# Pneumatic three-jaw centring gripper

## Who needs it, and why
Machine builders buy robot tooling from us and fit it to their loading and assembly cells. They need a parallel gripper that takes round parts from outside or in a bore, and centres them as it grips.

## Performance
- Nominal jaw stroke: 10.2 mm on the diameter
- Total grip: 1,334 N at 6.9 bar, opening or closing
- Payload: 6.8 kg by friction alone (coefficient 0.1, safety factor 2)
- Full stroke within 0.15 s
- At least one million cycles between greasings

## Limits
- Body up to 85 mm across
- Up to 65 mm high, over everything that stands out
- Up to 0.9 kg without fingers
- Used indoors, with dust and an oil film but no coolant jets

## Must fit
- Wrist: three M6 threads on a 67 mm circle, also usable with M5 screws from the finger side; two 5 mm dowels 65 mm apart
- Fingers on top: feet 12 mm wide; two M4 threads 14 mm apart along the travel, with a 5 mm dowel between them
- Fingers on the jaw's end: two M4 threads 12.5 mm apart, with two 1/8 in dowel holes 7 mm below
- Customer's part pusher: three M5 threads on a 46.4 mm circle
- Air: filtered, 1.4 to 6.9 bar, from the customer's 5/2 valve
- Air connections: #10-32 UNF side fittings, or M3 holes in the wrist face, 17 mm apart on a line 31.6 mm from the centre
- Two 4 mm round magnetic switches, for open and closed

## Business
- 600 a year
- Factory cost about €240, with tooling written off in two years
- We are a mid-sized pneumatics maker with CNC machining, grinding, assembly and leak testing. Suppliers cast, forge, extrude, mould, cut sheet, heat-treat and coat.

The designer's answer:

## What 1,334 N asks of the air

The payload follows from the grip: 1,334 × 0.1 / 2 / 9.81 = 6.8 kg. So the grip must hold with tired grease as well as fresh. I size for a friction of 0.17 and treat 0.1 as the good case.

Each jaw moves 5.1 mm and carries 445 N. An off-centre part is worse: one jaw stalls alone and takes the whole piston force.

## One piston, so that the jaws centre

Three small cylinders would not keep the jaws in step. One piston with three bell cranks would, but it needs three levers and three pivots, all fitted, which works against the €240. A wedge with three sloped arms drives all the jaws directly, and each arm hooks into its jaw to pull as well as push.

The slope decides the grip and the size. Closing is the weaker direction, because the 12 mm rod takes area from the piston: 0.69 × π/4 × (50.8² − 12²) = 1,320 N. The jaws then give 1,320 × (1/tan(slope + friction angle) − friction), before seal drag.

| Slope from the axis | Piston stroke | Grip at friction 0.17 | Result |
|---|---|---|---|
| 20° | 14.0 mm | 2,095 N | Cylinder and jaw slots each grow 5.2 mm; 65.1 mm high, just over the limit |
| 30° | 8.8 mm | 1,368 N | 54.7 mm high; chosen |
| 45° | 5.1 mm | 712 N | Needs a 68.6 mm bore; with the same walls the body is 94 mm across, over the limit |

At 30° a 50 mm bore gives 1,323 N, just short. I take 50.8 mm. With fresh grease the same sum gives 1,704 N. Opening has 1,399 N behind it, 6% more.

## Stacking stroke, head and cylinder

The jaw slots are 17.5 mm high: 8.8 mm of stroke, a 7.9 mm wedge head and 0.4 mm free at each end. Below them a 5.7 mm roof closes the cylinder. The rod's bush hangs under this roof in a housing that dips into a well in the piston, so most of the bush's length adds no height.

The housing's end stops the piston when the jaws are open. The bush sits 0.3 mm back from that end and is not struck. The cap stops the piston when the jaws are closed.

## Keeping the jaws straight and the wedge central

The jaws slide with 0.08 mm of play in width, less 0.025 mm that the anodising takes, and 0.05 mm in height. The top plate overlaps each by 3.9 mm a side, 3.5 mm of it in contact, and holds it down. Its windows start at a radius of 15.6 mm. The jaw's T-slot reaches 15.53 mm when open, a nominal 0.07 mm under cover. Play in T-slot and guide can shift the jaw about 0.1 mm, so the windows must start further out.

A jaw that stalls alone pushes the wedge sideways. Three flats on the wedge's head, 14.95 mm from the axis, run on body flats at 15 mm. The rod runs in a composite bush. The piston is 0.4 mm smaller than its bore, so only its seal touches the wall.

In that case each lip of the jaw's T-slot carries 1,320 N. With a 1.7 mm lever on a section 9.1 × 2.5 mm, that is 1,320 × 1.7 / (9.1 × 2.5²/6) = 237 MPa. At a sharp corner, under sliding and for millions of cycles, that calls for hardened steel. Its life there isn't shown: a fatigue sum with the corner's notch factor must settle whether the corner needs a radius.

## Materials and processes at 600 a year

A cast or extruded body would spread its die over only 1,200 pieces, and the slots, guides and bores would still be machined. Cutting from bar and plate suits the cost target. The body is aluminium: at about 0.30 kg it would weigh 0.85 kg in steel, and the gripper would pass 0.9 kg.

| Piece | Material | Process | What this asks of the shape |
|---|---|---|---|
| Body | aluminium 7075-T6 | turned, milled, bored in one chucking, hard anodised, cylinder honed | a flare at the bore's end for the hone |
| Top plate | alloy steel 42CrMo4 | laser cut, machined, hardened, ground | flat, with windows and pockets cut straight through |
| Jaw, 3 | alloy steel 42CrMo4 | milled, hardened and tempered, ground | a straight T-slot, open at both ends |
| Wedge | case-hardening steel 16MnCr5 | turned, milled, case hardened, ground | a relief where rod meets head |
| Piston | aluminium 6061-T6 | turned, magnet groove milled, anodised | round, so it fits at any angle |
| Cap | aluminium 6061-T6 | turned, hard anodised | round, two chuckings |

The three jaws are one part number. The jaws are tempered right through, without a case, so that their M4 threads stay tough.

## Air in, seals and switches

The two side ports lie 8.5 mm either side of a mounting hole. Each leads through a 1.3 mm orifice into the cylinder. The lower one opens the jaws and the upper one closes them. Both open outside the seal's run, so neither edge cuts it.

At 70 mm/s the piston takes 0.13 s. The air in the orifice then moves at 70 × 2,027 / 1.33 = 107,000 mm/s, or 107 m/s, about a third of the speed of sound. The base holes join the same ports and are shut with M3 set screws unless the wrist supplies the air; the customer then plugs the side ports instead.

Bought O-rings seal piston, rod and cap. A bonded seal closes the piston screw. A ring magnet in the piston works the customer's switches at any piston angle. The switches slide into two grooves in the body, and there is no cable inside.

A spiral ring holds the cap against 0.69 × π/4 × 55.6² = 1,675 N, only 11 MPa on the side of its 0.9 mm deep groove, where 7075-T6 yields near 500 MPa. Other bought parts are the bush, dowels, screws and a blank label; the double check valve, to lie loose in the box, isn't in the model yet. One end dowel comes fitted, in jaw 2.

## Building it and greasing it

1. Press in the bush from below and fit the rod seal from above.
2. Lower the greased wedge into the body.
3. Slide each jaw, with its dowels already pressed in, down its arm.
4. Fit the plate with six M6 screws at 6 N m.
5. From below, fit the piston with its magnet and seal, then its screw with the bonded seal, at 4.5 N m.
6. Push in the cap and wind in the retaining ring.
7. Plug the base ports, test for leaks at 1.4 and 6.9 bar, and stick on the label.

Before any greasing, the gripper is emptied of parts, the supply is shut off and the air that the planned double check valve holds is let out at its hand vent. Otherwise that air can drive the jaws, or throw out the cap when its ring is unwound. To grease the jaws and wedge, the fingers and plate come off and the jaws lift out along their slopes. The cylinder is reached through the cap, with the gripper off the wrist. Two pockets under each jaw hold grease.

## Check against the brief

| Target | Verdict |
|---|---|
| Stroke 10.2 mm | Met: 2 × 8.8 × tan 30° = 10.16 mm, the nominal 10.2 mm when rounded; play in the T-slots leaves about 10.0 mm |
| Grip 1,334 N | To be tested: about 1,340 N estimated at friction 0.17 after seal drag, with short fingers |
| Payload 6.8 kg | To be tested with the grip; it has no margin beyond the factor of 2 |
| Stroke in 0.15 s | To be tested; 0.13 s intended |
| One million cycles between greasings | To be tested; 1.5 million estimated |
| Body 85 mm | Met: 76 mm; the open jaws' corners reach a radius of 45.1 mm, and the end dowel 47.0 mm |
| Height 65 mm | Met: 54.7 mm over the finger dowels |
| Mass 0.9 kg | About 0.8 kg estimated; to be weighed |
| Wrist, finger, pusher, air and switch fits | Met in size: M6 on 67 mm with 5.1 mm holes for M5, dowels 65 mm apart; 12.2 mm windows for 12 mm feet, M4 14 and 12.5 mm apart, end dowel holes 7 mm below; M5 on 46.4 mm; #10-32 and M3 ports 17 mm apart; 4.2 mm switch grooves. The magnet's effect on the switches is to be tested |
| 1.4 to 6.9 bar | To be tested; at 1.4 bar the closing pull is 268 N |
| Indoors, dust and oil | To be tested; the jaw slots have no wipers |
| €240 | Not costed; bar and plate stock, one jaw design, plain slides and O-rings serve it, and the double check valve adds to it |

Air loss is a risk that I do not accept: a 30° wedge does not lock, so the grip goes with the air and the part can fall. So each gripper is to come with a piloted double check valve with a hand vent, loose in the box, which the customer fits in the two air lines close to the gripper. The valve has still to be chosen and added to the parts list; until then the risk is open. It must shut both lines when the supply fails, and the vent must let the held air out by hand once the part is supported. Its price counts against the €240, and how long it holds the grip, whether it still opens at 1.4 bar and whether the stroke stays within 0.15 s with it are to be tested before release.

Trade-offs, some still open:

- **Tall fingers:** they tip the jaws against the plate, and the added friction costs grip, of which only about 6 N is spare at friction 0.17. This stays open: a chart must be measured, and the buyer asked at what finger length 1,334 N must hold; a larger bore may follow.
- **Thin wall:** one plate screw's thread lies 0.8 mm from a switch groove. Its mouth is only deburred, and the plate screws' torque is held to 6 N m.
- **Centring:** accuracy depends on the 0.05 mm guide play and 0.06 mm T-slot play, and is still to be measured.
- **Hard stops:** the piston lands metal to metal, so the customer's flow controls must set its speed.

design.py (build123d, millimetres) builds the pieces and their assembly, and ends with product, the parts list, where each made piece names the folder of its shop programs. Its other words: bodies: what moves as one, the first standing still; joins: how the copies of a body hold; joints: a tree, each at 0 in the pose drawn; flexible: thin and springy; stops: copies that meet at the end of a range; loops: pins that close a linkage; order: each copy with the way it comes from, and how far; show: about six seconds of the product at work; along: threaded on before the wire is fixed; yearly: how many are made in a year; spec: the ratings, loads, sizes and flows of such a product; drives: what moves each axis; tools: tool points with their payload.

FILE: design.py
"""Round three-jaw pneumatic centring gripper: one piston, a three-arm wedge, three sliding jaws."""

import math

from build123d import *


# ---- Drive
BORE = 50.8
SUPPLY_BAR = 6.9
GRIP = 1334  # N, the sum over the three jaws
JAWS, JAW_STROKE = 3, 5.1
THIRDS = [360 * k // JAWS for k in range(JAWS)]
SLOPE = 30  # of the wedge, from the axis; greased, the jaws close with 1670 N at friction 0.1 and 1340 N at 0.17
GREASE = "lithium-soap EP grease, NLGI 2, with PTFE, fit for nitrile"  # 3 g, renewed with the plate off every 1.5 million cycles
SIN, COS, TAN = (f(math.radians(SLOPE)) for f in (math.sin, math.cos, math.tan))
STROKE = round(JAW_STROKE / TAN, 1)
PLAY, SIDE_PLAY = 0.05, 0.08  # of the wedge in its guides and over the jaws, and beside the jaws; anodising takes 0.025 from slots
CAP_PLAY, PISTON_PLAY = 0.15, 0.4  # the piston hangs on the guided rod, and only its seal touches the bore

# ---- Body: the base on z = 0, the ports toward +x
BODY_D, BODY_H = 76, 45.7
BASE_CHAMFER, LEAD_IN, EDGE = 0.5, 0.3, 0.2
PORT_SIDE = -30  # the way that the ports face in the product
JAW_ANGLE = 60  # first jaw slot, from the ports
SLOT_W, SLOT_H = 20, 17.5
FLOOR = BODY_H - SLOT_H
GUIDE_R = 15  # to the three flats between the slots, on which the wedge's head runs
POCKET_W, POCKET_R = 9.8, 33.8  # side pockets for the 8.5 heads of ISO 4762 M5 screws; radius to the middle of the round end
MOUNT_R, MOUNT_DRILL, MOUNT_DEPTH = 33.5, 5.1, 12  # robot face: 3 x M6 on a 67 circle, drilled through for M5
LOCATE_R, LOCATE_D, LOCATE_DEPTH = 32.5, 5, 8  # robot face: two ISO 8734 dowels in 5 H7
SCREW_R, SCREW_L, SCREW_DEPTH = 29.5, 16, 13.5  # plate screws, M6
SCREW_SINK = 0.1  # their threads are only deburred, since one of them lies close to the switch slots
SCREWS, SCREW_ANGLE = 2 * JAWS, 30
SCREW_WAYS = [SCREW_ANGLE + 360 * k // SCREWS for k in range(SCREWS)]
PUSHER_R, PUSHER_DEPTH = 23.2, 8  # M5 threads under the plate's holes, for a part pusher
MOUTH_D, SEAT_Z = 55.6, 6.3  # the cap's bore, and the cap's inner face when it lies on the ring
CAP_FLOAT = 0.2  # the cap can be pushed in so far, to wind the ring in; the air holds it out
SHOULDER_Z = 6.1  # a 45 degree cone begins here, and stops the cap; the lower orifice opens in it, 0.4 outside the passing piston seal
MOUTH_LEAD, MOUTH_FLARE = 0.5, 0.3  # leads the cap seal into the mouth and out of the ring's groove
RING_Z, RING_T, RING_OD, RING_ID = 1.6, 1.1, 57.4, 50.4  # spiral retaining ring
RING_END, RING_GAP = 240, 25  # where its outer turn ends in the product, and the angle to the crimp
RING_GROOVE_W = RING_T + CAP_FLOAT
RING_GROOVE_TOP = RING_Z + RING_GROOVE_W
BORE_LEAD, LEAD_ANGLE = 1.1, 25  # leads the piston seal from the shoulder's cone into the bore
LEAD_D = BORE + 2 * BORE_LEAD * math.tan(math.radians(LEAD_ANGLE))
LEAD_Z = SHOULDER_Z + (MOUTH_D - LEAD_D) / 2
BORE_END_D, BORE_END_W = 51.6, 1.8  # the bore flares under the roof, for the hone and for the air from the upper orifice
ROD_D, ROD_HOLE, ROD_MOUTH = 12, 12.4, 0.3  # the rod touches only its bush and its seal
ROD_SEAL_ID, ROD_SEAL_CORD = 11.5, 2
ROD_GROOVE_D, ROD_GROOVE_W, ROD_LIP = 15.35, 2.5, 0.85  # with a lip above and below it
ROD_SEAL_Z = FLOOR - ROD_LIP - ROD_GROOVE_W / 2
BUSH_D, BUSH_L, BUSH_LEAD, BUSH_PRESS = 14, 6, 0.6, 0.05  # ISO 3547 wrapped bush, sold oversize for an H7 seat, under the seal
BUSH_TOP = FLOOR - ROD_GROOVE_W - 2 * ROD_LIP
BUSH_Z = BUSH_TOP - BUSH_L
BUSH_ROOM = 0.3  # the seat is so much deeper than the bush, so that the longest bush sold stays clear of the piston
HOUSING_D, HOUSING_Z = 20, BUSH_Z - BUSH_ROOM  # the bush's housing hangs from the roof, and stops the piston when the jaws are open
PORT_Y, PORT_OPEN_Z, PORT_CLOSE_Z = 8.5, 7.1, 21
PORTS = [(-PORT_Y, PORT_OPEN_Z), (PORT_Y, PORT_CLOSE_Z)]
SPOT_D, SPOT_X = 10.6, 35.8
PORT_D, PORT_PITCH, PORT_DRILL = 4.826, 25.4 / 32, 4  # #10-32 UNF air fittings
PORT_THREAD, PORT_DEPTH = 5, 6.3
ORIFICE_D, ORIFICE_SPOT, ORIFICE_END = 1.3, 1.9, 13
FEED_X, FEED_THREAD, FEED_SHORT = 31.6, 4.2, 1  # M3 base ports; their drills stop short of the side ports' axes
PLUG_L, PLUG_Z = 3, 0.4  # M3 set screws, fitted with thread sealant
SWITCH_Y, SWITCH_R, SWITCH_D = (-20.4, -14.6), 34.7, 4.2  # C-slots for 4 mm round magnetic switches
SWITCHES = [(math.sqrt(SWITCH_R**2 - y**2), y) for y in SWITCH_Y]
SWITCH_NECK, SWITCH_MOUTH = 3.6, 5
SWITCH_LIP, ENTRY_LIP = 3.1, 1.5  # from a slot's axis to the floor of its mouth, below and in the entry
ENTRY_Z = 25.5  # above this the slots are open to their full width

# ---- Top plate: its underside on z = 0, the first slot toward +x
PLATE_T, PLATE_CHAMFER = 5, 0.7
WINDOW_W, WINDOW_R, WINDOW_CORNER = 12.2, 15.6, 0.5
PUSHER_HOLE = 5.5
SCREW_HOLE, SINK_D = 6.6, 14.6
HEAD_D, HEAD_RIM_D = 13.44, 12.5  # ISO 10642 M6: to the sharp corner, and as headed

# ---- Jaw: its underside on z = 0, x from the gripper's axis when closed
JAW_W, JAW_H = SLOT_W - SIDE_PLAY, SLOT_H - PLAY
JAW_END, JAW_NOSE = 39, 6.7
JAW_EDGE, END_EDGE = 0.4, 0.3
FINGER_X, FINGER_PITCH = 27.2, 14  # finger face on top: a dowel between two M4
FINGER_THREAD = 6
DOWEL_D, DOWEL_L, DOWEL_OUT = 5.01, 16, 9  # ISO 8734 5 m6, pressed to one height on all jaws
END_PITCH, END_ROW = 12.5, 7  # finger face on the end: two M4 above two dowel holes
END_DOWEL_D, END_DOWEL_L, END_DOWEL_OUT = 3.18, 7.94, 2.3  # 1/8 x 5/16 in, ASME B18.8.2
DOWEL_PRESS, END_DOWEL_PRESS = 0.02, 0.013  # 0.4% of each dowel, in a hole ground to IT5
DOWEL_ROOM = 0.5  # under a dowel
DOWEL_SEAT, END_DOWEL_SEAT = DOWEL_L - DOWEL_OUT + DOWEL_ROOM, END_DOWEL_L - END_DOWEL_OUT + DOWEL_ROOM
RAMP_TOP = 4.1  # where the slanted face would meet the jaw's top; the T-slot stays under the plate when open
RAMP_FOOT = RAMP_TOP + JAW_H * TAN
LIP_T, TEE_T, TEE_W, THROAT_W = 2.5, 3, 12.7, 6.6  # slanted T-slot, with the sharp corners that its cutter leaves
GREASE_X, GREASE_L, GREASE_W, GREASE_DEPTH = (24, 29), 15, 3.2, 0.5  # grease pockets in the underside, a stroke apart

# ---- Cap, piston and wedge
BOSS_D, BOSS_Z = 48, 0.7
CAP_D = MOUTH_D - CAP_PLAY
CAP_Z = RING_Z + RING_T
CAP_SEAL_ID, CAP_SEAL_CORD, CAP_GROOVE_D, CAP_GROOVE_W = 53, 1.5, 53.2, 2
DISH_D, DISH = 29.5, 2.1  # takes the piston's hub, and stops it when the jaws are closed
CAP_RECESS_D, CAP_RECESS = 11, 2.2  # room for the piston screw's head
PISTON_Z = SEAT_Z - DISH
PISTON_D, PISTON_T, PISTON_CHAMFER = BORE - PISTON_PLAY, 6.5, 0.5
HUB_D, HUB_UNDER = 28, 2.6
PISTON_H = HUB_UNDER + PISTON_T
WELL_D, WELL_Z = HOUSING_D + 1, HOUSING_Z - STROKE - PISTON_Z  # takes the bush's housing; its floor, over the hub's face
PISTON_SEAL_ID, PISTON_SEAL_CORD, PISTON_GROOVE_D, PISTON_GROOVE_W = 46, 2.5, 46.4, 3
PISTON_SEAL_Z = 6  # over the hub's face; the seal runs between the two orifices
HEAD_BORE_D, HEAD_BORE, PISTON_HOLE, ROD_SEAT = 11, 1.8, 5.3, 1.4
PISTON_SCREW_L, ROD_THREAD = 10, 8.8  # M5
BONDED_ID, BONDED_WEB, BONDED_OD, BONDED_T, BONDED_LIP = 5.7, 7.4, 10, 1, 0.15  # bonded seal M5
MAGNET_OD, MAGNET_ID, MAGNET_T = 42, 34, 3  # a ring, which gives about 4 mT in the switch slots however the piston is turned
MAGNET_ROOM = 0.2  # for its glue
MAGNET_Z = PISTON_H - MAGNET_T - MAGNET_ROOM
END_GAP = 0.4  # of the piston to the roof, and of the wedge to floor and plate, at the ends of the stroke
ROOF = PISTON_Z + PISTON_H + STROKE + END_GAP
WEDGE_D, WEDGE_H, WEDGE_FLAT = 40, SLOT_H - STROKE - 2 * END_GAP, GUIDE_R - PLAY
ROD_Z = PISTON_Z + WELL_Z - ROD_SEAT
ROD_L = FLOOR + END_GAP - ROD_Z
ROD_LEAD, ROD_TIP_D, RELIEF_W, RELIEF_D = 0.7, 11.15, 1.1, 11.5
ARM_W, NECK_W, ARM_LEAD = 12, 6.1, 1
TEE_PLAY, LIP_ROOM = 0.06, 0.3

# ---- Label, left blank
LABEL_H, LABEL_Z, LABEL_T, LABEL_CORNER = 18, 2.2, 0.1, 2.5
LABEL_ARC, LABEL_ANGLE = 57, 205

# ---- Threads: tap drill and pitch
TAPS = {3: (2.5, 0.5), 4: (3.3, 0.7), 5: (4.2, 0.8), 6: (5, 1)}
POINT = 0.5 / math.tan(math.radians(70))  # length of a 140 degree drill point, for each mm of diameter
RUN_OUT = 3  # pitches that a blind hole is drilled past its thread
SINK = 0.5  # chamfer of tapped and reamed mouths
REAM_STOCK, REAM_SHORT = 0.2, 0.7  # the drill before a reamer or a grinding point is smaller and goes deeper


def polar(r, angle):
    return r * math.cos(math.radians(angle)), r * math.sin(math.radians(angle))


def drilled(size, thread):
    """Depth of the tap drill's full diameter under a thread of that length."""
    return thread + RUN_OUT * TAPS[size][1]


def pilot(size):
    return round(size - REAM_STOCK, 1)


def feed_depth(port_z):
    return port_z - FEED_SHORT - POINT * TAPS[3][0]


def hole(d, depth, sink=0.0, drill=None, drill_depth=None, point=POINT):
    """Cutter down from z = 0: a chamfered mouth, d to depth, perhaps a smaller drill beyond, and the drill's point."""
    outline = [(0, 0), (d / 2 + sink, 0), (d / 2, -sink)] if sink else [(0, 0), (d / 2, 0)]
    outline.append((d / 2, -depth))
    if drill:
        outline += [(drill / 2, -depth), (drill / 2, -drill_depth)]
    outline.append((0, outline[-1][1] - point * (drill or d)))
    return Solid.revolve(Face(Wire.make_polygon([(r, 0, z) for r, z in outline])), 360, Axis.Z)


def tapped(size, thread, sink=SINK):
    return hole(size, thread, sink, TAPS[size][0], drilled(size, thread))


def dowel_hole(size, depth, press=0.0):
    return hole(size - press, depth, SINK, pilot(size), depth + REAM_SHORT)


def ramp(foot, z=0.0):
    """Plane of a wedge slope through x = foot at height z: its x runs up the slope, its z points outward."""
    return Plane((foot, 0, z), x_dir=(-SIN, 0, COS), z_dir=(COS, 0, SIN))


JAW_RAMP = ramp(RAMP_FOOT)
WEDGE_RAMP = ramp(RAMP_FOOT, ROD_L - END_GAP)
LOW = (Align.CENTER, Align.CENTER, Align.MIN)
HIGH = (Align.CENTER, Align.CENTER, Align.MAX)
ORIFICE_MOUTH = PORT_DEPTH + POINT * (PORT_DRILL - ORIFICE_SPOT)  # under the spot face


def make_body():
    r, mouth, bore, rod = BODY_D / 2, MOUTH_D / 2, BORE / 2, ROD_HOLE / 2
    seal_low, seal_high = ROD_SEAL_Z - ROD_GROOVE_W / 2, ROD_SEAL_Z + ROD_GROOVE_W / 2
    with BuildPart() as body:
        with BuildSketch(Plane.XZ):
            Polygon(
                (mouth + MOUTH_FLARE, 0), (r - BASE_CHAMFER, 0), (r, BASE_CHAMFER), (r, BODY_H - EDGE), (r - EDGE, BODY_H),
                (rod + ROD_MOUTH, BODY_H), (rod + ROD_MOUTH, FLOOR), (rod, FLOOR - ROD_MOUTH),
                (rod, seal_high), (ROD_GROOVE_D / 2, seal_high), (ROD_GROOVE_D / 2, seal_low), (rod, seal_low),
                (rod, BUSH_TOP), (BUSH_D / 2, BUSH_TOP), (BUSH_D / 2, HOUSING_Z + BUSH_LEAD), (BUSH_D / 2 + EDGE, HOUSING_Z),
                (HOUSING_D / 2, HOUSING_Z), (HOUSING_D / 2, ROOF), (BORE_END_D / 2, ROOF), (BORE_END_D / 2, ROOF - BORE_END_W / 2),
                (bore, ROOF - BORE_END_W), (bore, LEAD_Z + BORE_LEAD), (LEAD_D / 2, LEAD_Z),
                (mouth, SHOULDER_Z), (mouth, RING_GROOVE_TOP + MOUTH_LEAD), (mouth + MOUTH_FLARE, RING_GROOVE_TOP), (RING_OD / 2, RING_GROOVE_TOP),
                (RING_OD / 2, RING_Z), (mouth, RING_Z), (mouth, MOUTH_LEAD), align=None)
        revolve(axis=Axis.Z)

        with BuildSketch(Plane.XY.offset(FLOOR)):  # jaw slots, the wedge's guide and side pockets
            RegularPolygon(GUIDE_R, JAWS, major_radius=False, rotation=JAW_ANGLE)
            with PolarLocations(r, JAWS, JAW_ANGLE):
                Rectangle(2 * r, SLOT_W)
            with PolarLocations(POCKET_R + POCKET_W / 2, JAWS):
                SlotCenterToCenter(POCKET_W, POCKET_W)
        extrude(amount=SLOT_H, mode=Mode.SUBTRACT)
        for way in THIRDS:  # lead-in for the jaws along the slots' top edges
            with BuildSketch(Plane.YZ.rotated((0, 0, JAW_ANGLE + way))):
                with Locations((0, BODY_H)):
                    Trapezoid(SLOT_W + 2 * LEAD_IN, 2 * LEAD_IN, 45, rotation=180, align=(Align.CENTER, Align.MIN))
            extrude(amount=r, mode=Mode.SUBTRACT)
        with BuildSketch(Plane.XY.offset(BODY_H)):  # and for the wedge
            RegularPolygon(GUIDE_R + LEAD_IN, JAWS, major_radius=False, rotation=JAW_ANGLE)
        extrude(amount=-LEAD_IN, taper=45, mode=Mode.SUBTRACT)
        with Locations((0, 0, BODY_H)):
            with PolarLocations(SCREW_R, SCREWS, SCREW_ANGLE):
                add(tapped(6, SCREW_DEPTH, SCREW_SINK), mode=Mode.SUBTRACT)
            with PolarLocations(PUSHER_R, JAWS):
                add(tapped(5, PUSHER_DEPTH), mode=Mode.SUBTRACT)

        with PolarLocations(MOUNT_R, JAWS):  # robot face
            add(hole(6, MOUNT_DEPTH, SINK, MOUNT_DRILL, FLOOR), rotation=(180, 0, 0), mode=Mode.SUBTRACT)
            with Locations((0, 0, FLOOR)):
                add(hole(MOUNT_DRILL, SINK, EDGE), mode=Mode.SUBTRACT)
        with PolarLocations(LOCATE_R, 2, 90):
            add(dowel_hole(LOCATE_D, LOCATE_DEPTH), rotation=(180, 0, 0), mode=Mode.SUBTRACT)

        for y, z in PORTS:  # spot face, thread, orifice, and the feed from the base
            with Locations(Plane.YZ.offset(SPOT_X).location * Pos(y, z)):
                Cylinder(SPOT_D / 2, r - SPOT_X, align=LOW, mode=Mode.SUBTRACT)
                add(hole(PORT_D, PORT_THREAD, LEAD_IN, PORT_DRILL, PORT_DEPTH), mode=Mode.SUBTRACT)
                with Locations((0, 0, -ORIFICE_MOUTH)):
                    add(hole(ORIFICE_D, ORIFICE_END - ORIFICE_MOUTH, (ORIFICE_SPOT - ORIFICE_D) / 2), mode=Mode.SUBTRACT)
            with Locations((FEED_X, y)):
                add(hole(3, FEED_THREAD, SINK, TAPS[3][0], feed_depth(z)), rotation=(180, 0, 0), mode=Mode.SUBTRACT)

        for x, y in SWITCHES:
            with Locations((x, y)):
                add(hole(SWITCH_D, BODY_H, LEAD_IN), rotation=(180, 0, 0), mode=Mode.SUBTRACT)
            for floor, width in ((0, SWITCH_NECK), (SWITCH_LIP, SWITCH_MOUTH)):
                with Locations((x + floor, y)):
                    Box(r, width, BODY_H, align=(Align.MIN, Align.CENTER, Align.MIN), mode=Mode.SUBTRACT)
            for floor, width in ((0, SWITCH_D), (ENTRY_LIP, SWITCH_MOUTH)):
                with BuildSketch(Plane.YZ.offset(x + floor)):
                    with Locations((y, BODY_H)):
                        SlotCenterToCenter(2 * (BODY_H - ENTRY_Z), width, rotation=90)
                extrude(amount=r, mode=Mode.SUBTRACT)
    return body.part


def make_plate():
    r = BODY_D / 2
    with BuildPart() as plate:
        Cylinder(r, PLATE_T, align=LOW)
        chamfer(plate.edges().sort_by(Axis.Z)[-1], PLATE_CHAMFER)
        with BuildSketch():
            with PolarLocations(WINDOW_R, JAWS):
                RectangleRounded(r, WINDOW_W, WINDOW_CORNER, align=(Align.MIN, Align.CENTER))
            with PolarLocations(POCKET_R + POCKET_W / 2, JAWS, JAW_ANGLE):
                SlotCenterToCenter(POCKET_W, POCKET_W)
            with PolarLocations(PUSHER_R, JAWS, JAW_ANGLE):
                Circle(PUSHER_HOLE / 2)
        extrude(amount=PLATE_T, mode=Mode.SUBTRACT)
        with Locations((0, 0, PLATE_T)), PolarLocations(SCREW_R, SCREWS, SCREW_ANGLE):
            CounterSinkHole(SCREW_HOLE / 2, SINK_D / 2, counter_sink_angle=90)
    return plate.part


def make_jaw():
    with BuildPart() as jaw:
        with Locations((JAW_NOSE, 0)):
            Box(JAW_END - JAW_NOSE, JAW_W, JAW_H, align=(Align.MIN, Align.CENTER, Align.MIN))
        chamfer(jaw.edges().filter_by(Axis.X), JAW_EDGE)
        chamfer(jaw.faces().sort_by(Axis.X)[-1].edges(), END_EDGE)
        split(bisect_by=JAW_RAMP)
        with Locations(JAW_RAMP):  # T-slot for the wedge
            Box(3 * JAW_H, THROAT_W, LIP_T, align=LOW, mode=Mode.SUBTRACT)
        with Locations(JAW_RAMP.offset(LIP_T)):
            Box(3 * JAW_H, TEE_W, TEE_T, align=LOW, mode=Mode.SUBTRACT)
        with BuildSketch():
            with Locations([(x, 0) for x in GREASE_X]):
                SlotOverall(GREASE_L, GREASE_W, rotation=90)
        extrude(amount=GREASE_DEPTH, mode=Mode.SUBTRACT)
        with Locations((FINGER_X, 0, JAW_H)):
            add(dowel_hole(DOWEL_D, DOWEL_SEAT, DOWEL_PRESS), mode=Mode.SUBTRACT)
            with GridLocations(FINGER_PITCH, 0, 2, 1):
                add(tapped(4, FINGER_THREAD), mode=Mode.SUBTRACT)
        with Locations(Plane.YZ.offset(JAW_END)), GridLocations(END_PITCH, 0, 2, 1):
            with Locations((0, JAW_H - END_ROW)):
                add(tapped(4, FINGER_THREAD), mode=Mode.SUBTRACT)
            with Locations((0, JAW_H - 2 * END_ROW)):
                add(dowel_hole(END_DOWEL_D, END_DOWEL_SEAT, END_DOWEL_PRESS), mode=Mode.SUBTRACT)
    return jaw.part


def make_wedge():
    """The rod's end on z = 0, the first arm toward +x. Side load goes to the head's flats and the bush."""
    rod = (ROD_D - PLAY) / 2
    with BuildPart() as wedge:
        with BuildSketch(Plane.XY.offset(ROD_L)):  # head, with three flats that run in the body
            RegularPolygon(WEDGE_FLAT, JAWS, major_radius=False)
            Circle(WEDGE_D / 2, mode=Mode.INTERSECT)
        extrude(amount=WEDGE_H)
        for way in THIRDS:  # each arm: the slope that opens, its two sides, and two grooves whose flanks close
            with Locations(Rot(0, 0, way) * WEDGE_RAMP.location):
                with Locations((0, 0, LIP_T + TEE_T - TEE_PLAY / 2)):
                    Box(WEDGE_D, WEDGE_D, WEDGE_H, align=LOW, mode=Mode.SUBTRACT)
                with Locations((0, 0, -LIP_ROOM)):
                    with GridLocations(0, 2 * ARM_W, 1, 2):
                        Box(WEDGE_D, ARM_W, WEDGE_H, align=LOW, mode=Mode.SUBTRACT)
                    with GridLocations(0, NECK_W + ARM_W / 2, 1, 2):
                        Box(WEDGE_D, ARM_W / 2, LIP_ROOM + LIP_T + TEE_PLAY / 2, align=LOW, mode=Mode.SUBTRACT)
        top = wedge.faces().sort_by(Axis.Z)[-1]
        chamfer(top.edges().sort_by_distance(top.center())[-JAWS:], ARM_LEAD)  # leads the jaws on
        with BuildSketch(Plane.XZ):  # rod, with a lead for its seal and a relief for the grinding wheel
            Polygon((0, 0), (ROD_TIP_D / 2, 0), (rod, ROD_LEAD), (rod, ROD_L - RELIEF_W),
                    (RELIEF_D / 2, ROD_L - RELIEF_W), (RELIEF_D / 2, ROD_L), (0, ROD_L), align=None)
        revolve(axis=Axis.Z)
        add(tapped(5, ROD_THREAD, EDGE), rotation=(180, 0, 0), mode=Mode.SUBTRACT)
    return wedge.part


def make_piston():
    """Round all over, with its hub's face on z = 0."""
    r, hub, well, rod, c = PISTON_D / 2, HUB_D / 2, WELL_D / 2, ROD_D / 2, PISTON_CHAMFER
    with BuildPart() as piston:
        with BuildSketch(Plane.XZ):
            Polygon(
                (HEAD_BORE_D / 2 + LEAD_IN, 0), (hub, 0), (hub + HUB_UNDER, HUB_UNDER), (r - c, HUB_UNDER), (r, HUB_UNDER + c),
                (r, PISTON_H - c), (r - c, PISTON_H), (well + LEAD_IN, PISTON_H), (well, PISTON_H - LEAD_IN), (well, WELL_Z),
                (rod + EDGE, WELL_Z), (rod, WELL_Z - EDGE), (rod, WELL_Z - ROD_SEAT), (PISTON_HOLE / 2, WELL_Z - ROD_SEAT),
                (PISTON_HOLE / 2, HEAD_BORE), (HEAD_BORE_D / 2, HEAD_BORE), (HEAD_BORE_D / 2, LEAD_IN), align=None)
            with Locations((PISTON_GROOVE_D / 2, PISTON_SEAL_Z)):
                Rectangle(r, PISTON_GROOVE_W, align=(Align.MIN, Align.CENTER), mode=Mode.SUBTRACT)
        revolve(axis=Axis.Z)
        with BuildSketch(Plane.XY.offset(PISTON_H)):  # groove for the magnet
            Circle((MAGNET_OD + MAGNET_ROOM) / 2)
            Circle((MAGNET_ID - MAGNET_ROOM) / 2, mode=Mode.SUBTRACT)
        extrude(amount=MAGNET_Z - PISTON_H, mode=Mode.SUBTRACT)
        chamfer(piston.edges(Select.LAST).group_by(Axis.Z)[-1], LEAD_IN)
    return piston.part


def make_cap():
    """Heights are from the body's base."""
    r, boss, dish, recess = CAP_D / 2, BOSS_D / 2, DISH_D / 2, CAP_RECESS_D / 2
    with BuildPart() as cap:
        with BuildSketch(Plane.XZ):
            Polygon((0, BOSS_Z), (boss - EDGE, BOSS_Z), (boss, BOSS_Z + EDGE), (boss, CAP_Z), (r, CAP_Z), (r, SEAT_Z - LEAD_IN),
                    (r - LEAD_IN, SEAT_Z), (dish + DISH, SEAT_Z), (dish, PISTON_Z), (recess, PISTON_Z),
                    (recess, PISTON_Z - CAP_RECESS), (0, PISTON_Z - CAP_RECESS), align=None)
            with Locations((CAP_GROOVE_D / 2, (CAP_Z + SEAT_Z) / 2)):
                Rectangle(r, CAP_GROOVE_W, align=(Align.MIN, Align.CENTER), mode=Mode.SUBTRACT)
        revolve(axis=Axis.Z)
    return cap.part


# ---- Bought parts


def make_retaining_ring():
    """Two turns of flat wire, drawn as one solid; the outer turn ends at +x, beside its removal notch"""
    with BuildPart() as ring:
        with BuildSketch():
            Circle(RING_OD / 2)
            Circle(RING_ID / 2, mode=Mode.SUBTRACT)
        extrude(amount=RING_T)
        with BuildSketch():
            Polygon((0, 0), (RING_OD, 0), polar(RING_OD, -RING_GAP), align=None)
            with Locations((RING_OD / 2, 0)):
                Ellipse(2, 4)
        extrude(amount=RING_T / 2, mode=Mode.SUBTRACT)
    return ring.part


def key_socket(flats, depth):
    """Cutter for a hexagon socket, down from z = 0."""
    corners = [polar(flats / math.sqrt(3), 60 * k) for k in range(6)]
    return Solid.extrude(Face(Wire.make_polygon(corners)), (0, 0, -depth))


def make_plate_screw():
    with BuildPart() as screw:
        with BuildSketch(Plane.XZ):
            Polygon((0, 0), (HEAD_RIM_D / 2, 0), (HEAD_RIM_D / 2, (HEAD_RIM_D - HEAD_D) / 2), (3, 3 - HEAD_D / 2),
                    (3, 0.6 - SCREW_L), (2.4, -SCREW_L), (0, -SCREW_L), align=None)
        revolve(axis=Axis.Z)
        add(key_socket(4, 2.6), mode=Mode.SUBTRACT)
    return screw.part


def make_piston_screw():
    with BuildPart() as screw:
        with BuildSketch(Plane.XZ):
            with BuildLine():
                Polyline((1.9, 2.75), (0, 2.75), (0, -PISTON_SCREW_L), (2, -PISTON_SCREW_L), (2.5, 0.5 - PISTON_SCREW_L), (2.5, 0), (4.75, 0), (4.75, 0.4))
                RadiusArc((4.75, 0.4), (1.9, 2.75), -5.5)
            make_face()
        revolve(axis=Axis.Z)
        with Locations((0, 0, 2.75)):
            add(key_socket(3, 1.7), mode=Mode.SUBTRACT)
    return screw.part


def make_port_plug():
    with BuildPart() as plug:
        Cylinder(1.5, PLUG_L, align=HIGH)
        chamfer(plug.edges().sort_by(Axis.Z)[0], 0.35)
        add(key_socket(1.5, 1.2), mode=Mode.SUBTRACT)
    return plug.part


def dowel(d, length):
    """The lead on z = 0, the struck end rounded."""
    lead = 0.16 * d
    with BuildPart() as pin:
        Cylinder(d / 2, length, align=LOW)
        fillet(pin.edges().sort_by(Axis.Z)[-1], 0.1 * d)
        chamfer(pin.edges().sort_by(Axis.Z)[0], lead, lead / 4, reference=pin.faces().filter_by(GeomType.CYLINDER)[0])
    return pin.part


def make_finger_dowel():
    return dowel(DOWEL_D, DOWEL_L)


def make_end_dowel():
    return dowel(END_DOWEL_D, END_DOWEL_L)


def make_rod_bush():
    with BuildPart() as bush:
        Cylinder((BUSH_D + BUSH_PRESS) / 2, BUSH_L, align=LOW)
        chamfer(bush.edges().filter_by(GeomType.CIRCLE), BUSH_LEAD, EDGE, reference=bush.faces().filter_by(GeomType.CYLINDER)[0])
        Cylinder(ROD_D / 2, BUSH_L, align=LOW, mode=Mode.SUBTRACT)
        chamfer(bush.edges(Select.LAST).filter_by(GeomType.CIRCLE), EDGE)
        with Locations((0, -BUSH_D / 2)):  # the strip's joint
            Box(0.2, BUSH_D, BUSH_L, align=LOW, mode=Mode.SUBTRACT)
    return bush.part


def make_magnet():
    with BuildPart() as magnet:
        Cylinder(MAGNET_OD / 2, MAGNET_T, align=LOW)
        Cylinder(MAGNET_ID / 2, MAGNET_T, align=LOW, mode=Mode.SUBTRACT)
        chamfer(magnet.edges().filter_by(GeomType.CIRCLE), EDGE)
    return magnet.part


def o_ring(bore, cord):
    """Drawn as sold; in their grooves the two sliding rings are squeezed by 12 to 15%, the cap's by 20%."""
    with BuildPart() as ring:
        Torus((bore + cord) / 2, cord / 2)
    return ring.part


def make_piston_seal():
    return o_ring(PISTON_SEAL_ID, PISTON_SEAL_CORD)


def make_rod_seal():
    return o_ring(ROD_SEAL_ID, ROD_SEAL_CORD)


def make_cap_seal():
    return o_ring(CAP_SEAL_ID, CAP_SEAL_CORD)


def make_bonded_seal_ring():
    with BuildPart() as ring:
        with BuildSketch():
            Circle(BONDED_OD / 2)
            Circle(BONDED_WEB / 2, mode=Mode.SUBTRACT)
        extrude(amount=BONDED_T)
    return ring.part


def make_bonded_seal_lip():
    r, w, t = BONDED_ID / 2, BONDED_WEB / 2 - 0.01, BONDED_T
    a, b = r + (w - r) / 4, r + (w - r) / 2
    with BuildPart() as lip:
        with BuildSketch(Plane.XZ):
            Polygon((r, 0.3 * t), (a, -BONDED_LIP), (b, -BONDED_LIP), (w, 0), (w, t), (b, t + BONDED_LIP), (a, t + BONDED_LIP), (r, 0.7 * t), align=None)
        revolve(axis=Axis.Z)
    return lip.part


def make_label():
    """Blank film, as it lies on the body, its middle toward +x."""
    r = BODY_D / 2
    with BuildPart() as label:
        with BuildSketch():
            Circle(r + LABEL_T)
            Circle(r, mode=Mode.SUBTRACT)
        extrude(amount=LABEL_H)
        with BuildSketch(Plane.YZ):
            RectangleRounded(2 * polar(r, LABEL_ARC / 2)[1], LABEL_H, LABEL_CORNER, align=(Align.CENTER, Align.MIN))
        extrude(amount=BODY_D, mode=Mode.INTERSECT)
    return label.part


# ---- The product, with its jaws closed
JAW_WAYS = [PORT_SIDE - JAW_ANGLE + way for way in THIRDS]
JAW_NUMBERS = range(1, JAWS + 1)
ON_BODY = Rot(0, 0, PORT_SIDE)
ON_WEDGE = Rot(0, 0, JAW_WAYS[0])
ON_JAWS = [Rot(0, 0, way) * Pos(0, 0, FLOOR) for way in JAW_WAYS]
DOWN = Rot(180, 0, 0)
HEAD_Z = BODY_H + PLATE_T - (SINK_D - HEAD_D) / 2
BONDED_Z = PISTON_Z + HEAD_BORE - BONDED_T

if __name__ == "__main__":
    jaw, finger_dowel, plate_screw, port_plug = make_jaw(), make_finger_dowel(), make_plate_screw(), make_port_plug()
    assembly = Compound(children=[
        ON_BODY * make_body(),  # Body-1
        ON_WEDGE * Pos(0, 0, BODY_H) * make_plate(),  # Top plate-1
        *[ON_BODY * Pos(*polar(SCREW_R, way), HEAD_Z) * plate_screw for way in SCREW_WAYS],  # Plate screw
        *[place * jaw for place in ON_JAWS],  # Jaw
        *[place * Pos(FINGER_X, 0, JAW_H + DOWEL_OUT - DOWEL_L) * finger_dowel for place in ON_JAWS],  # Finger dowel
        ON_JAWS[1] * Pos(JAW_END + END_DOWEL_OUT - END_DOWEL_L, -END_PITCH / 2, JAW_H - 2 * END_ROW) * Rot(0, 90, 0) * make_end_dowel(),  # End dowel-1
        ON_WEDGE * Pos(0, 0, ROD_Z) * make_wedge(),  # Wedge-1
        Pos(0, 0, ROD_SEAL_Z) * make_rod_seal(),  # Rod seal-1
        ON_BODY * Pos(0, 0, BUSH_Z) * make_rod_bush(),  # Rod bush-1
        Pos(0, 0, PISTON_Z) * make_piston(),  # Piston-1
        Pos(0, 0, PISTON_Z + PISTON_SEAL_Z) * make_piston_seal(),  # Piston seal-1
        Pos(0, 0, PISTON_Z + MAGNET_Z) * make_magnet(),  # Magnet-1
        Pos(0, 0, BONDED_Z) * make_bonded_seal_ring(),  # Bonded seal ring-1
        Pos(0, 0, BONDED_Z) * make_bonded_seal_lip(),  # Bonded seal lip-1
        Pos(0, 0, BONDED_Z) * DOWN * make_piston_screw(),  # Piston screw-1
        make_cap(),  # Cap-1
        Pos(0, 0, (CAP_Z + SEAT_Z) / 2) * make_cap_seal(),  # Cap seal-1
        Rot(0, 0, RING_END) * Pos(0, 0, RING_Z) * make_retaining_ring(),  # Retaining ring-1
        *[ON_BODY * Pos(FEED_X, y, PLUG_Z) * DOWN * port_plug for y, _ in PORTS],  # Port plug
        Rot(0, 0, LABEL_ANGLE) * Pos(0, 0, LABEL_Z) * make_label(),  # Label-1
    ])


def at(place, *point):
    """A point of a piece, in the product's frame."""
    return [round(v, 3) for v in (place * Pos(*point)).position]


def outward(way):
    return [*polar(1, way), 0]


def up_slope(way):
    return [*polar(-SIN, way), COS]


OPENING_FORCE = round(SUPPLY_BAR / 10 * math.pi / 4 * BORE**2)
CLOSING_FORCE = round(SUPPLY_BAR / 10 * math.pi / 4 * (BORE**2 - ROD_D**2))
UP, BELOW = [0, 0, 1], [0, 0, -1]
ANODISED = "#9c9172 anodised aluminium"
BONDED = "bonded seal M5, 5.7 x 10 x 1, nitrile, 400 bar"

product = {
    "name": "Three-jaw pneumatic centring gripper, 50.8 bore, 10.2 stroke",
    "yearly": 600,
    "pieces": {
        "Body": {"folder": "body", "material": "aluminium 7075-T6", "finish": ANODISED},
        "Top plate": {"folder": "top_plate", "material": "alloy steel 42CrMo4", "finish": "#999694 ground steel"},
        "Jaw": {"folder": "jaw", "material": "alloy steel 42CrMo4", "finish": "#878483 ground steel"},
        "Wedge": {"folder": "wedge", "material": "case-hardening steel 16MnCr5", "finish": "ground steel"},
        "Piston": {"folder": "piston", "material": "aluminium 6061-T6", "finish": ANODISED},
        "Cap": {"folder": "cap", "material": "aluminium 6061-T6", "finish": "#a19073 anodised aluminium"},
        "Plate screw": {"bought": f"ISO10642 M6x{SCREW_L}", "finish": "blackened steel"},
        "Piston screw": {"bought": f"ISO7380 M5x{PISTON_SCREW_L}", "finish": "blackened steel"},
        "Port plug": {"bought": f"ISO4026 M3x{PLUG_L}", "finish": "blackened steel"},
        "Finger dowel": {"bought": "hardened dowel pin 5 m6 x 16, steel, ISO 8734", "material": "hardened steel, 60 HRC", "finish": "ground steel", "grams": 2.47},
        "End dowel": {"bought": "hardened dowel pin 1/8 x 5/16 in, steel, ASME B18.8.2", "material": "hardened steel, 60 HRC", "finish": "ground steel", "grams": 0.49},
        "Rod bush": {"bought": f"wrapped composite bush {ROD_D} x {BUSH_D} x {BUSH_L}, ISO 3547", "material": "mild steel strip with sintered bronze and PTFE lining", "finish": "tin-plated steel", "grams": 1.8},
        "Magnet": {"bought": f"ring magnet {MAGNET_OD} x {MAGNET_ID} x {MAGNET_T}, magnetised along, bonded neodymium, 0.65 T", "material": "neodymium magnet", "finish": "black", "grams": 8.6},
        "Piston seal": {"bought": f"ORING {PISTON_SEAL_ID}x{PISTON_SEAL_CORD}", "material": "rubber NBR"},
        "Rod seal": {"bought": f"ORING {ROD_SEAL_ID}x{ROD_SEAL_CORD}", "material": "rubber NBR"},
        "Cap seal": {"bought": f"ORING {CAP_SEAL_ID}x{CAP_SEAL_CORD}", "material": "rubber NBR"},
        "Bonded seal ring": {"bought": BONDED, "material": "zinc steel", "finish": "zinc steel", "grams": 0.28},
        "Bonded seal lip": {"bought": BONDED, "material": "rubber NBR", "finish": "black", "grams": 0.022},
        "Retaining ring": {"bought": "two-turn spiral internal retaining ring for a 55.6 (2 3/16 in) bore, groove 57.4 x 1.3", "material": "spring steel", "finish": "blackened steel", "grams": 4.9, "flexible": True},
        "Label": {"bought": "self-adhesive polyester label 38 x 18", "material": "PET", "finish": "#c4c4c2 plastic", "grams": 0.1, "flexible": True},
    },
    "bodies": {
        "body": ["Body-1"],
        "piston": ["Piston-1", "Wedge-1", "Piston seal-1", "Magnet-1", "Bonded seal ring-1", "Bonded seal lip-1", "Piston screw-1"],
        "jaw 1": ["Jaw-1", "Finger dowel-1"],
        "jaw 2": ["Jaw-2", "Finger dowel-2", "End dowel-1"],
        "jaw 3": ["Jaw-3", "Finger dowel-3"],
    },
    "joins": [
        *[[f"Finger dowel-{n}", f"Jaw-{n}", "press"] for n in JAW_NUMBERS],
        ["End dowel-1", "Jaw-2", "press"],
        ["Rod bush-1", "Body-1", "press"],
        ["Magnet-1", "Piston-1", "glue"],
        ["Label-1", "Body-1", "glue"],
        *[[f"Plate screw-{n}", "Body-1", "glue"] for n in range(1, SCREWS + 1)],
        ["Piston screw-1", "Wedge-1", "glue"],
        *[[f"Port plug-{n}", "Body-1", "glue"] for n in (1, 2)],
    ],
    "joints": [
        {"name": "piston", "type": "slide", "on": "body", "moves": "piston", "at": [0, 0, ROD_SEAL_Z], "axis": UP, "range": [0, STROKE]},
        *[{"name": f"jaw {n}", "type": "slide", "on": "body", "moves": f"jaw {n}", "at": at(place, FINGER_X, 0, JAW_H / 2), "axis": outward(way), "range": [0, STROKE * TAN]}
          for n, place, way in zip(JAW_NUMBERS, ON_JAWS, JAW_WAYS)],
    ],
    "stops": [
        {"joint": "piston", "at": 0, "between": ["Piston-1", "Cap-1"]},
        {"joint": "piston", "at": STROKE, "between": ["Piston-1", "Body-1"]},
    ],
    "loops": [
        {"type": "slot", "between": [f"jaw {n}", "piston"], "at": at(place * JAW_RAMP.location, WEDGE_H / 2, 0, LIP_T + TEE_T / 2), "axis": outward(way + 90), "along": up_slope(way)}
        for n, place, way in zip(JAW_NUMBERS, ON_JAWS, JAW_WAYS)
    ],
    # Supply: filtered air, dry or oiled, at 1.4 to 6.9 bar from a 5/2 valve outside. The lower port opens the jaws, the upper one closes them.
    # There is no electric rail and no cable: the magnet works the user's 24 V switches in the two C-slots.
    # A cylinder has no peak force: rated is its pull and peak its push, both at the full supply pressure
    "drives": [{"joint": "piston", "by": ["Body-1", "Piston-1"], "rated": CLOSING_FORCE, "peak": OPENING_FORCE, "speed": 70, "brake": False}],
    "tools": [{"on": "Top plate-1", "at": [0, 0, BODY_H + PLATE_T], "payload_kg": 6.8}],
    "order": [
        {"put": ["Body-1"]},
        {"put": ["Rod bush-1"], "from": BELOW, "travel": 25},
        {"put": ["Rod seal-1"], "from": UP, "travel": 25, "grease": "seal and groove"},
        {"put": ["Wedge-1"], "from": UP, "travel": 40, "grease": "rod, flats and T-heads"},  # any arm to any slot; its seal holds it
        *[{"group": f"jaw {n}", "steps": [
            {"put": [f"Jaw-{n}"]},
            {"put": [f"Finger dowel-{n}"], "from": UP, "travel": 10},
            *([{"put": ["End dowel-1"], "from": outward(JAW_WAYS[1]), "travel": 10}] if n == 2 else []),
        ]} for n in JAW_NUMBERS],
        # With the wedge anywhere in its stroke, one jaw at a time slides down its T-head until it lies on the floor of its slot.
        *[{"put": [f"@jaw {n}"], "from": up_slope(way), "travel": 22, "grease": "T-slot, the four sliding faces and the pockets"} for n, way in zip(JAW_NUMBERS, JAW_WAYS)],
        {"put": ["Top plate-1"], "from": UP, "travel": 15},
        {"put": [f"Plate screw-{n}" for n in range(1, SCREWS + 1)], "from": UP, "travel": 20},
        {"group": "piston", "steps": [
            {"put": ["Piston-1"]},
            {"put": ["Magnet-1"], "from": UP, "travel": 8},
            {"put": ["Piston seal-1"], "from": UP, "travel": 8},
        ]},
        {"put": ["@piston"], "from": BELOW, "travel": 20, "grease": "bore, seal and groove"},
        {"put": ["Bonded seal ring-1", "Bonded seal lip-1"], "from": BELOW, "travel": 15},
        {"put": ["Piston screw-1"], "from": BELOW, "travel": 25},
        {"group": "cap", "steps": [{"put": ["Cap-1"]}, {"put": ["Cap seal-1"], "from": UP, "travel": 5}]},
        {"put": ["@cap"], "from": BELOW, "travel": 10, "grease": "seal"},
        {"put": ["Retaining ring-1"], "from": BELOW, "travel": 5},
        {"put": ["Port plug-1", "Port plug-2"], "from": BELOW, "travel": 6},
        {"put": ["Label-1"], "from": outward(LABEL_ANGLE), "travel": 10},
    ],
    "show": [
        {"move": {"piston": STROKE}, "seconds": 1.5},
        {"move": {"piston": 0}, "seconds": 1.5},
        {"move": {"piston": STROKE}, "seconds": 0.8},
        {"move": {"piston": STROKE / 2}, "seconds": 1.2},
        {"move": {"piston": 0}, "seconds": 1},
    ],
    "spec": {
        "size": [None, None, BODY_H + DOWEL_OUT],
        "grams": 800,
        "grease": GREASE,
        "mates": [["Body-1", f"PCD {2 * MOUNT_R:.0f}"], ["Body-1", "M6"], ["Jaw-1", "M4"]],
        "work": [{"drive": "piston", "by": "fluid", "out": f"jaw {n}", "travel": JAW_STROKE, "newtons": round(GRIP / JAWS), "rated": CLOSING_FORCE} for n in JAW_NUMBERS],
        "loads": [
            {"in": "Body-1", "bar": SUPPLY_BAR},
            *[{"on": f"Jaw-{n}", "newtons": round(GRIP / JAWS), "way": outward(way), "at": at(place, FINGER_X, 0, JAW_H)} for n, place, way in zip(JAW_NUMBERS, ON_JAWS, JAW_WAYS)],
        ],
        # Each flow ends in its side of the cylinder, and leaves again by the same port
        "flows": [
            {"of": "air", "bar": SUPPLY_BAR, "in": at(ON_BODY, SPOT_X - 1, -PORT_Y, PORT_OPEN_Z), "out": at(ON_BODY, -MAGNET_OD / 2, 0, (SEAT_Z + PISTON_Z + HUB_UNDER) / 2)},
            {"of": "air", "bar": SUPPLY_BAR, "in": at(ON_BODY, SPOT_X - 1, PORT_Y, PORT_CLOSE_Z), "out": at(ON_BODY, -MAGNET_OD / 2, 0, ROOF - STROKE / 2)},
        ],
    },
}
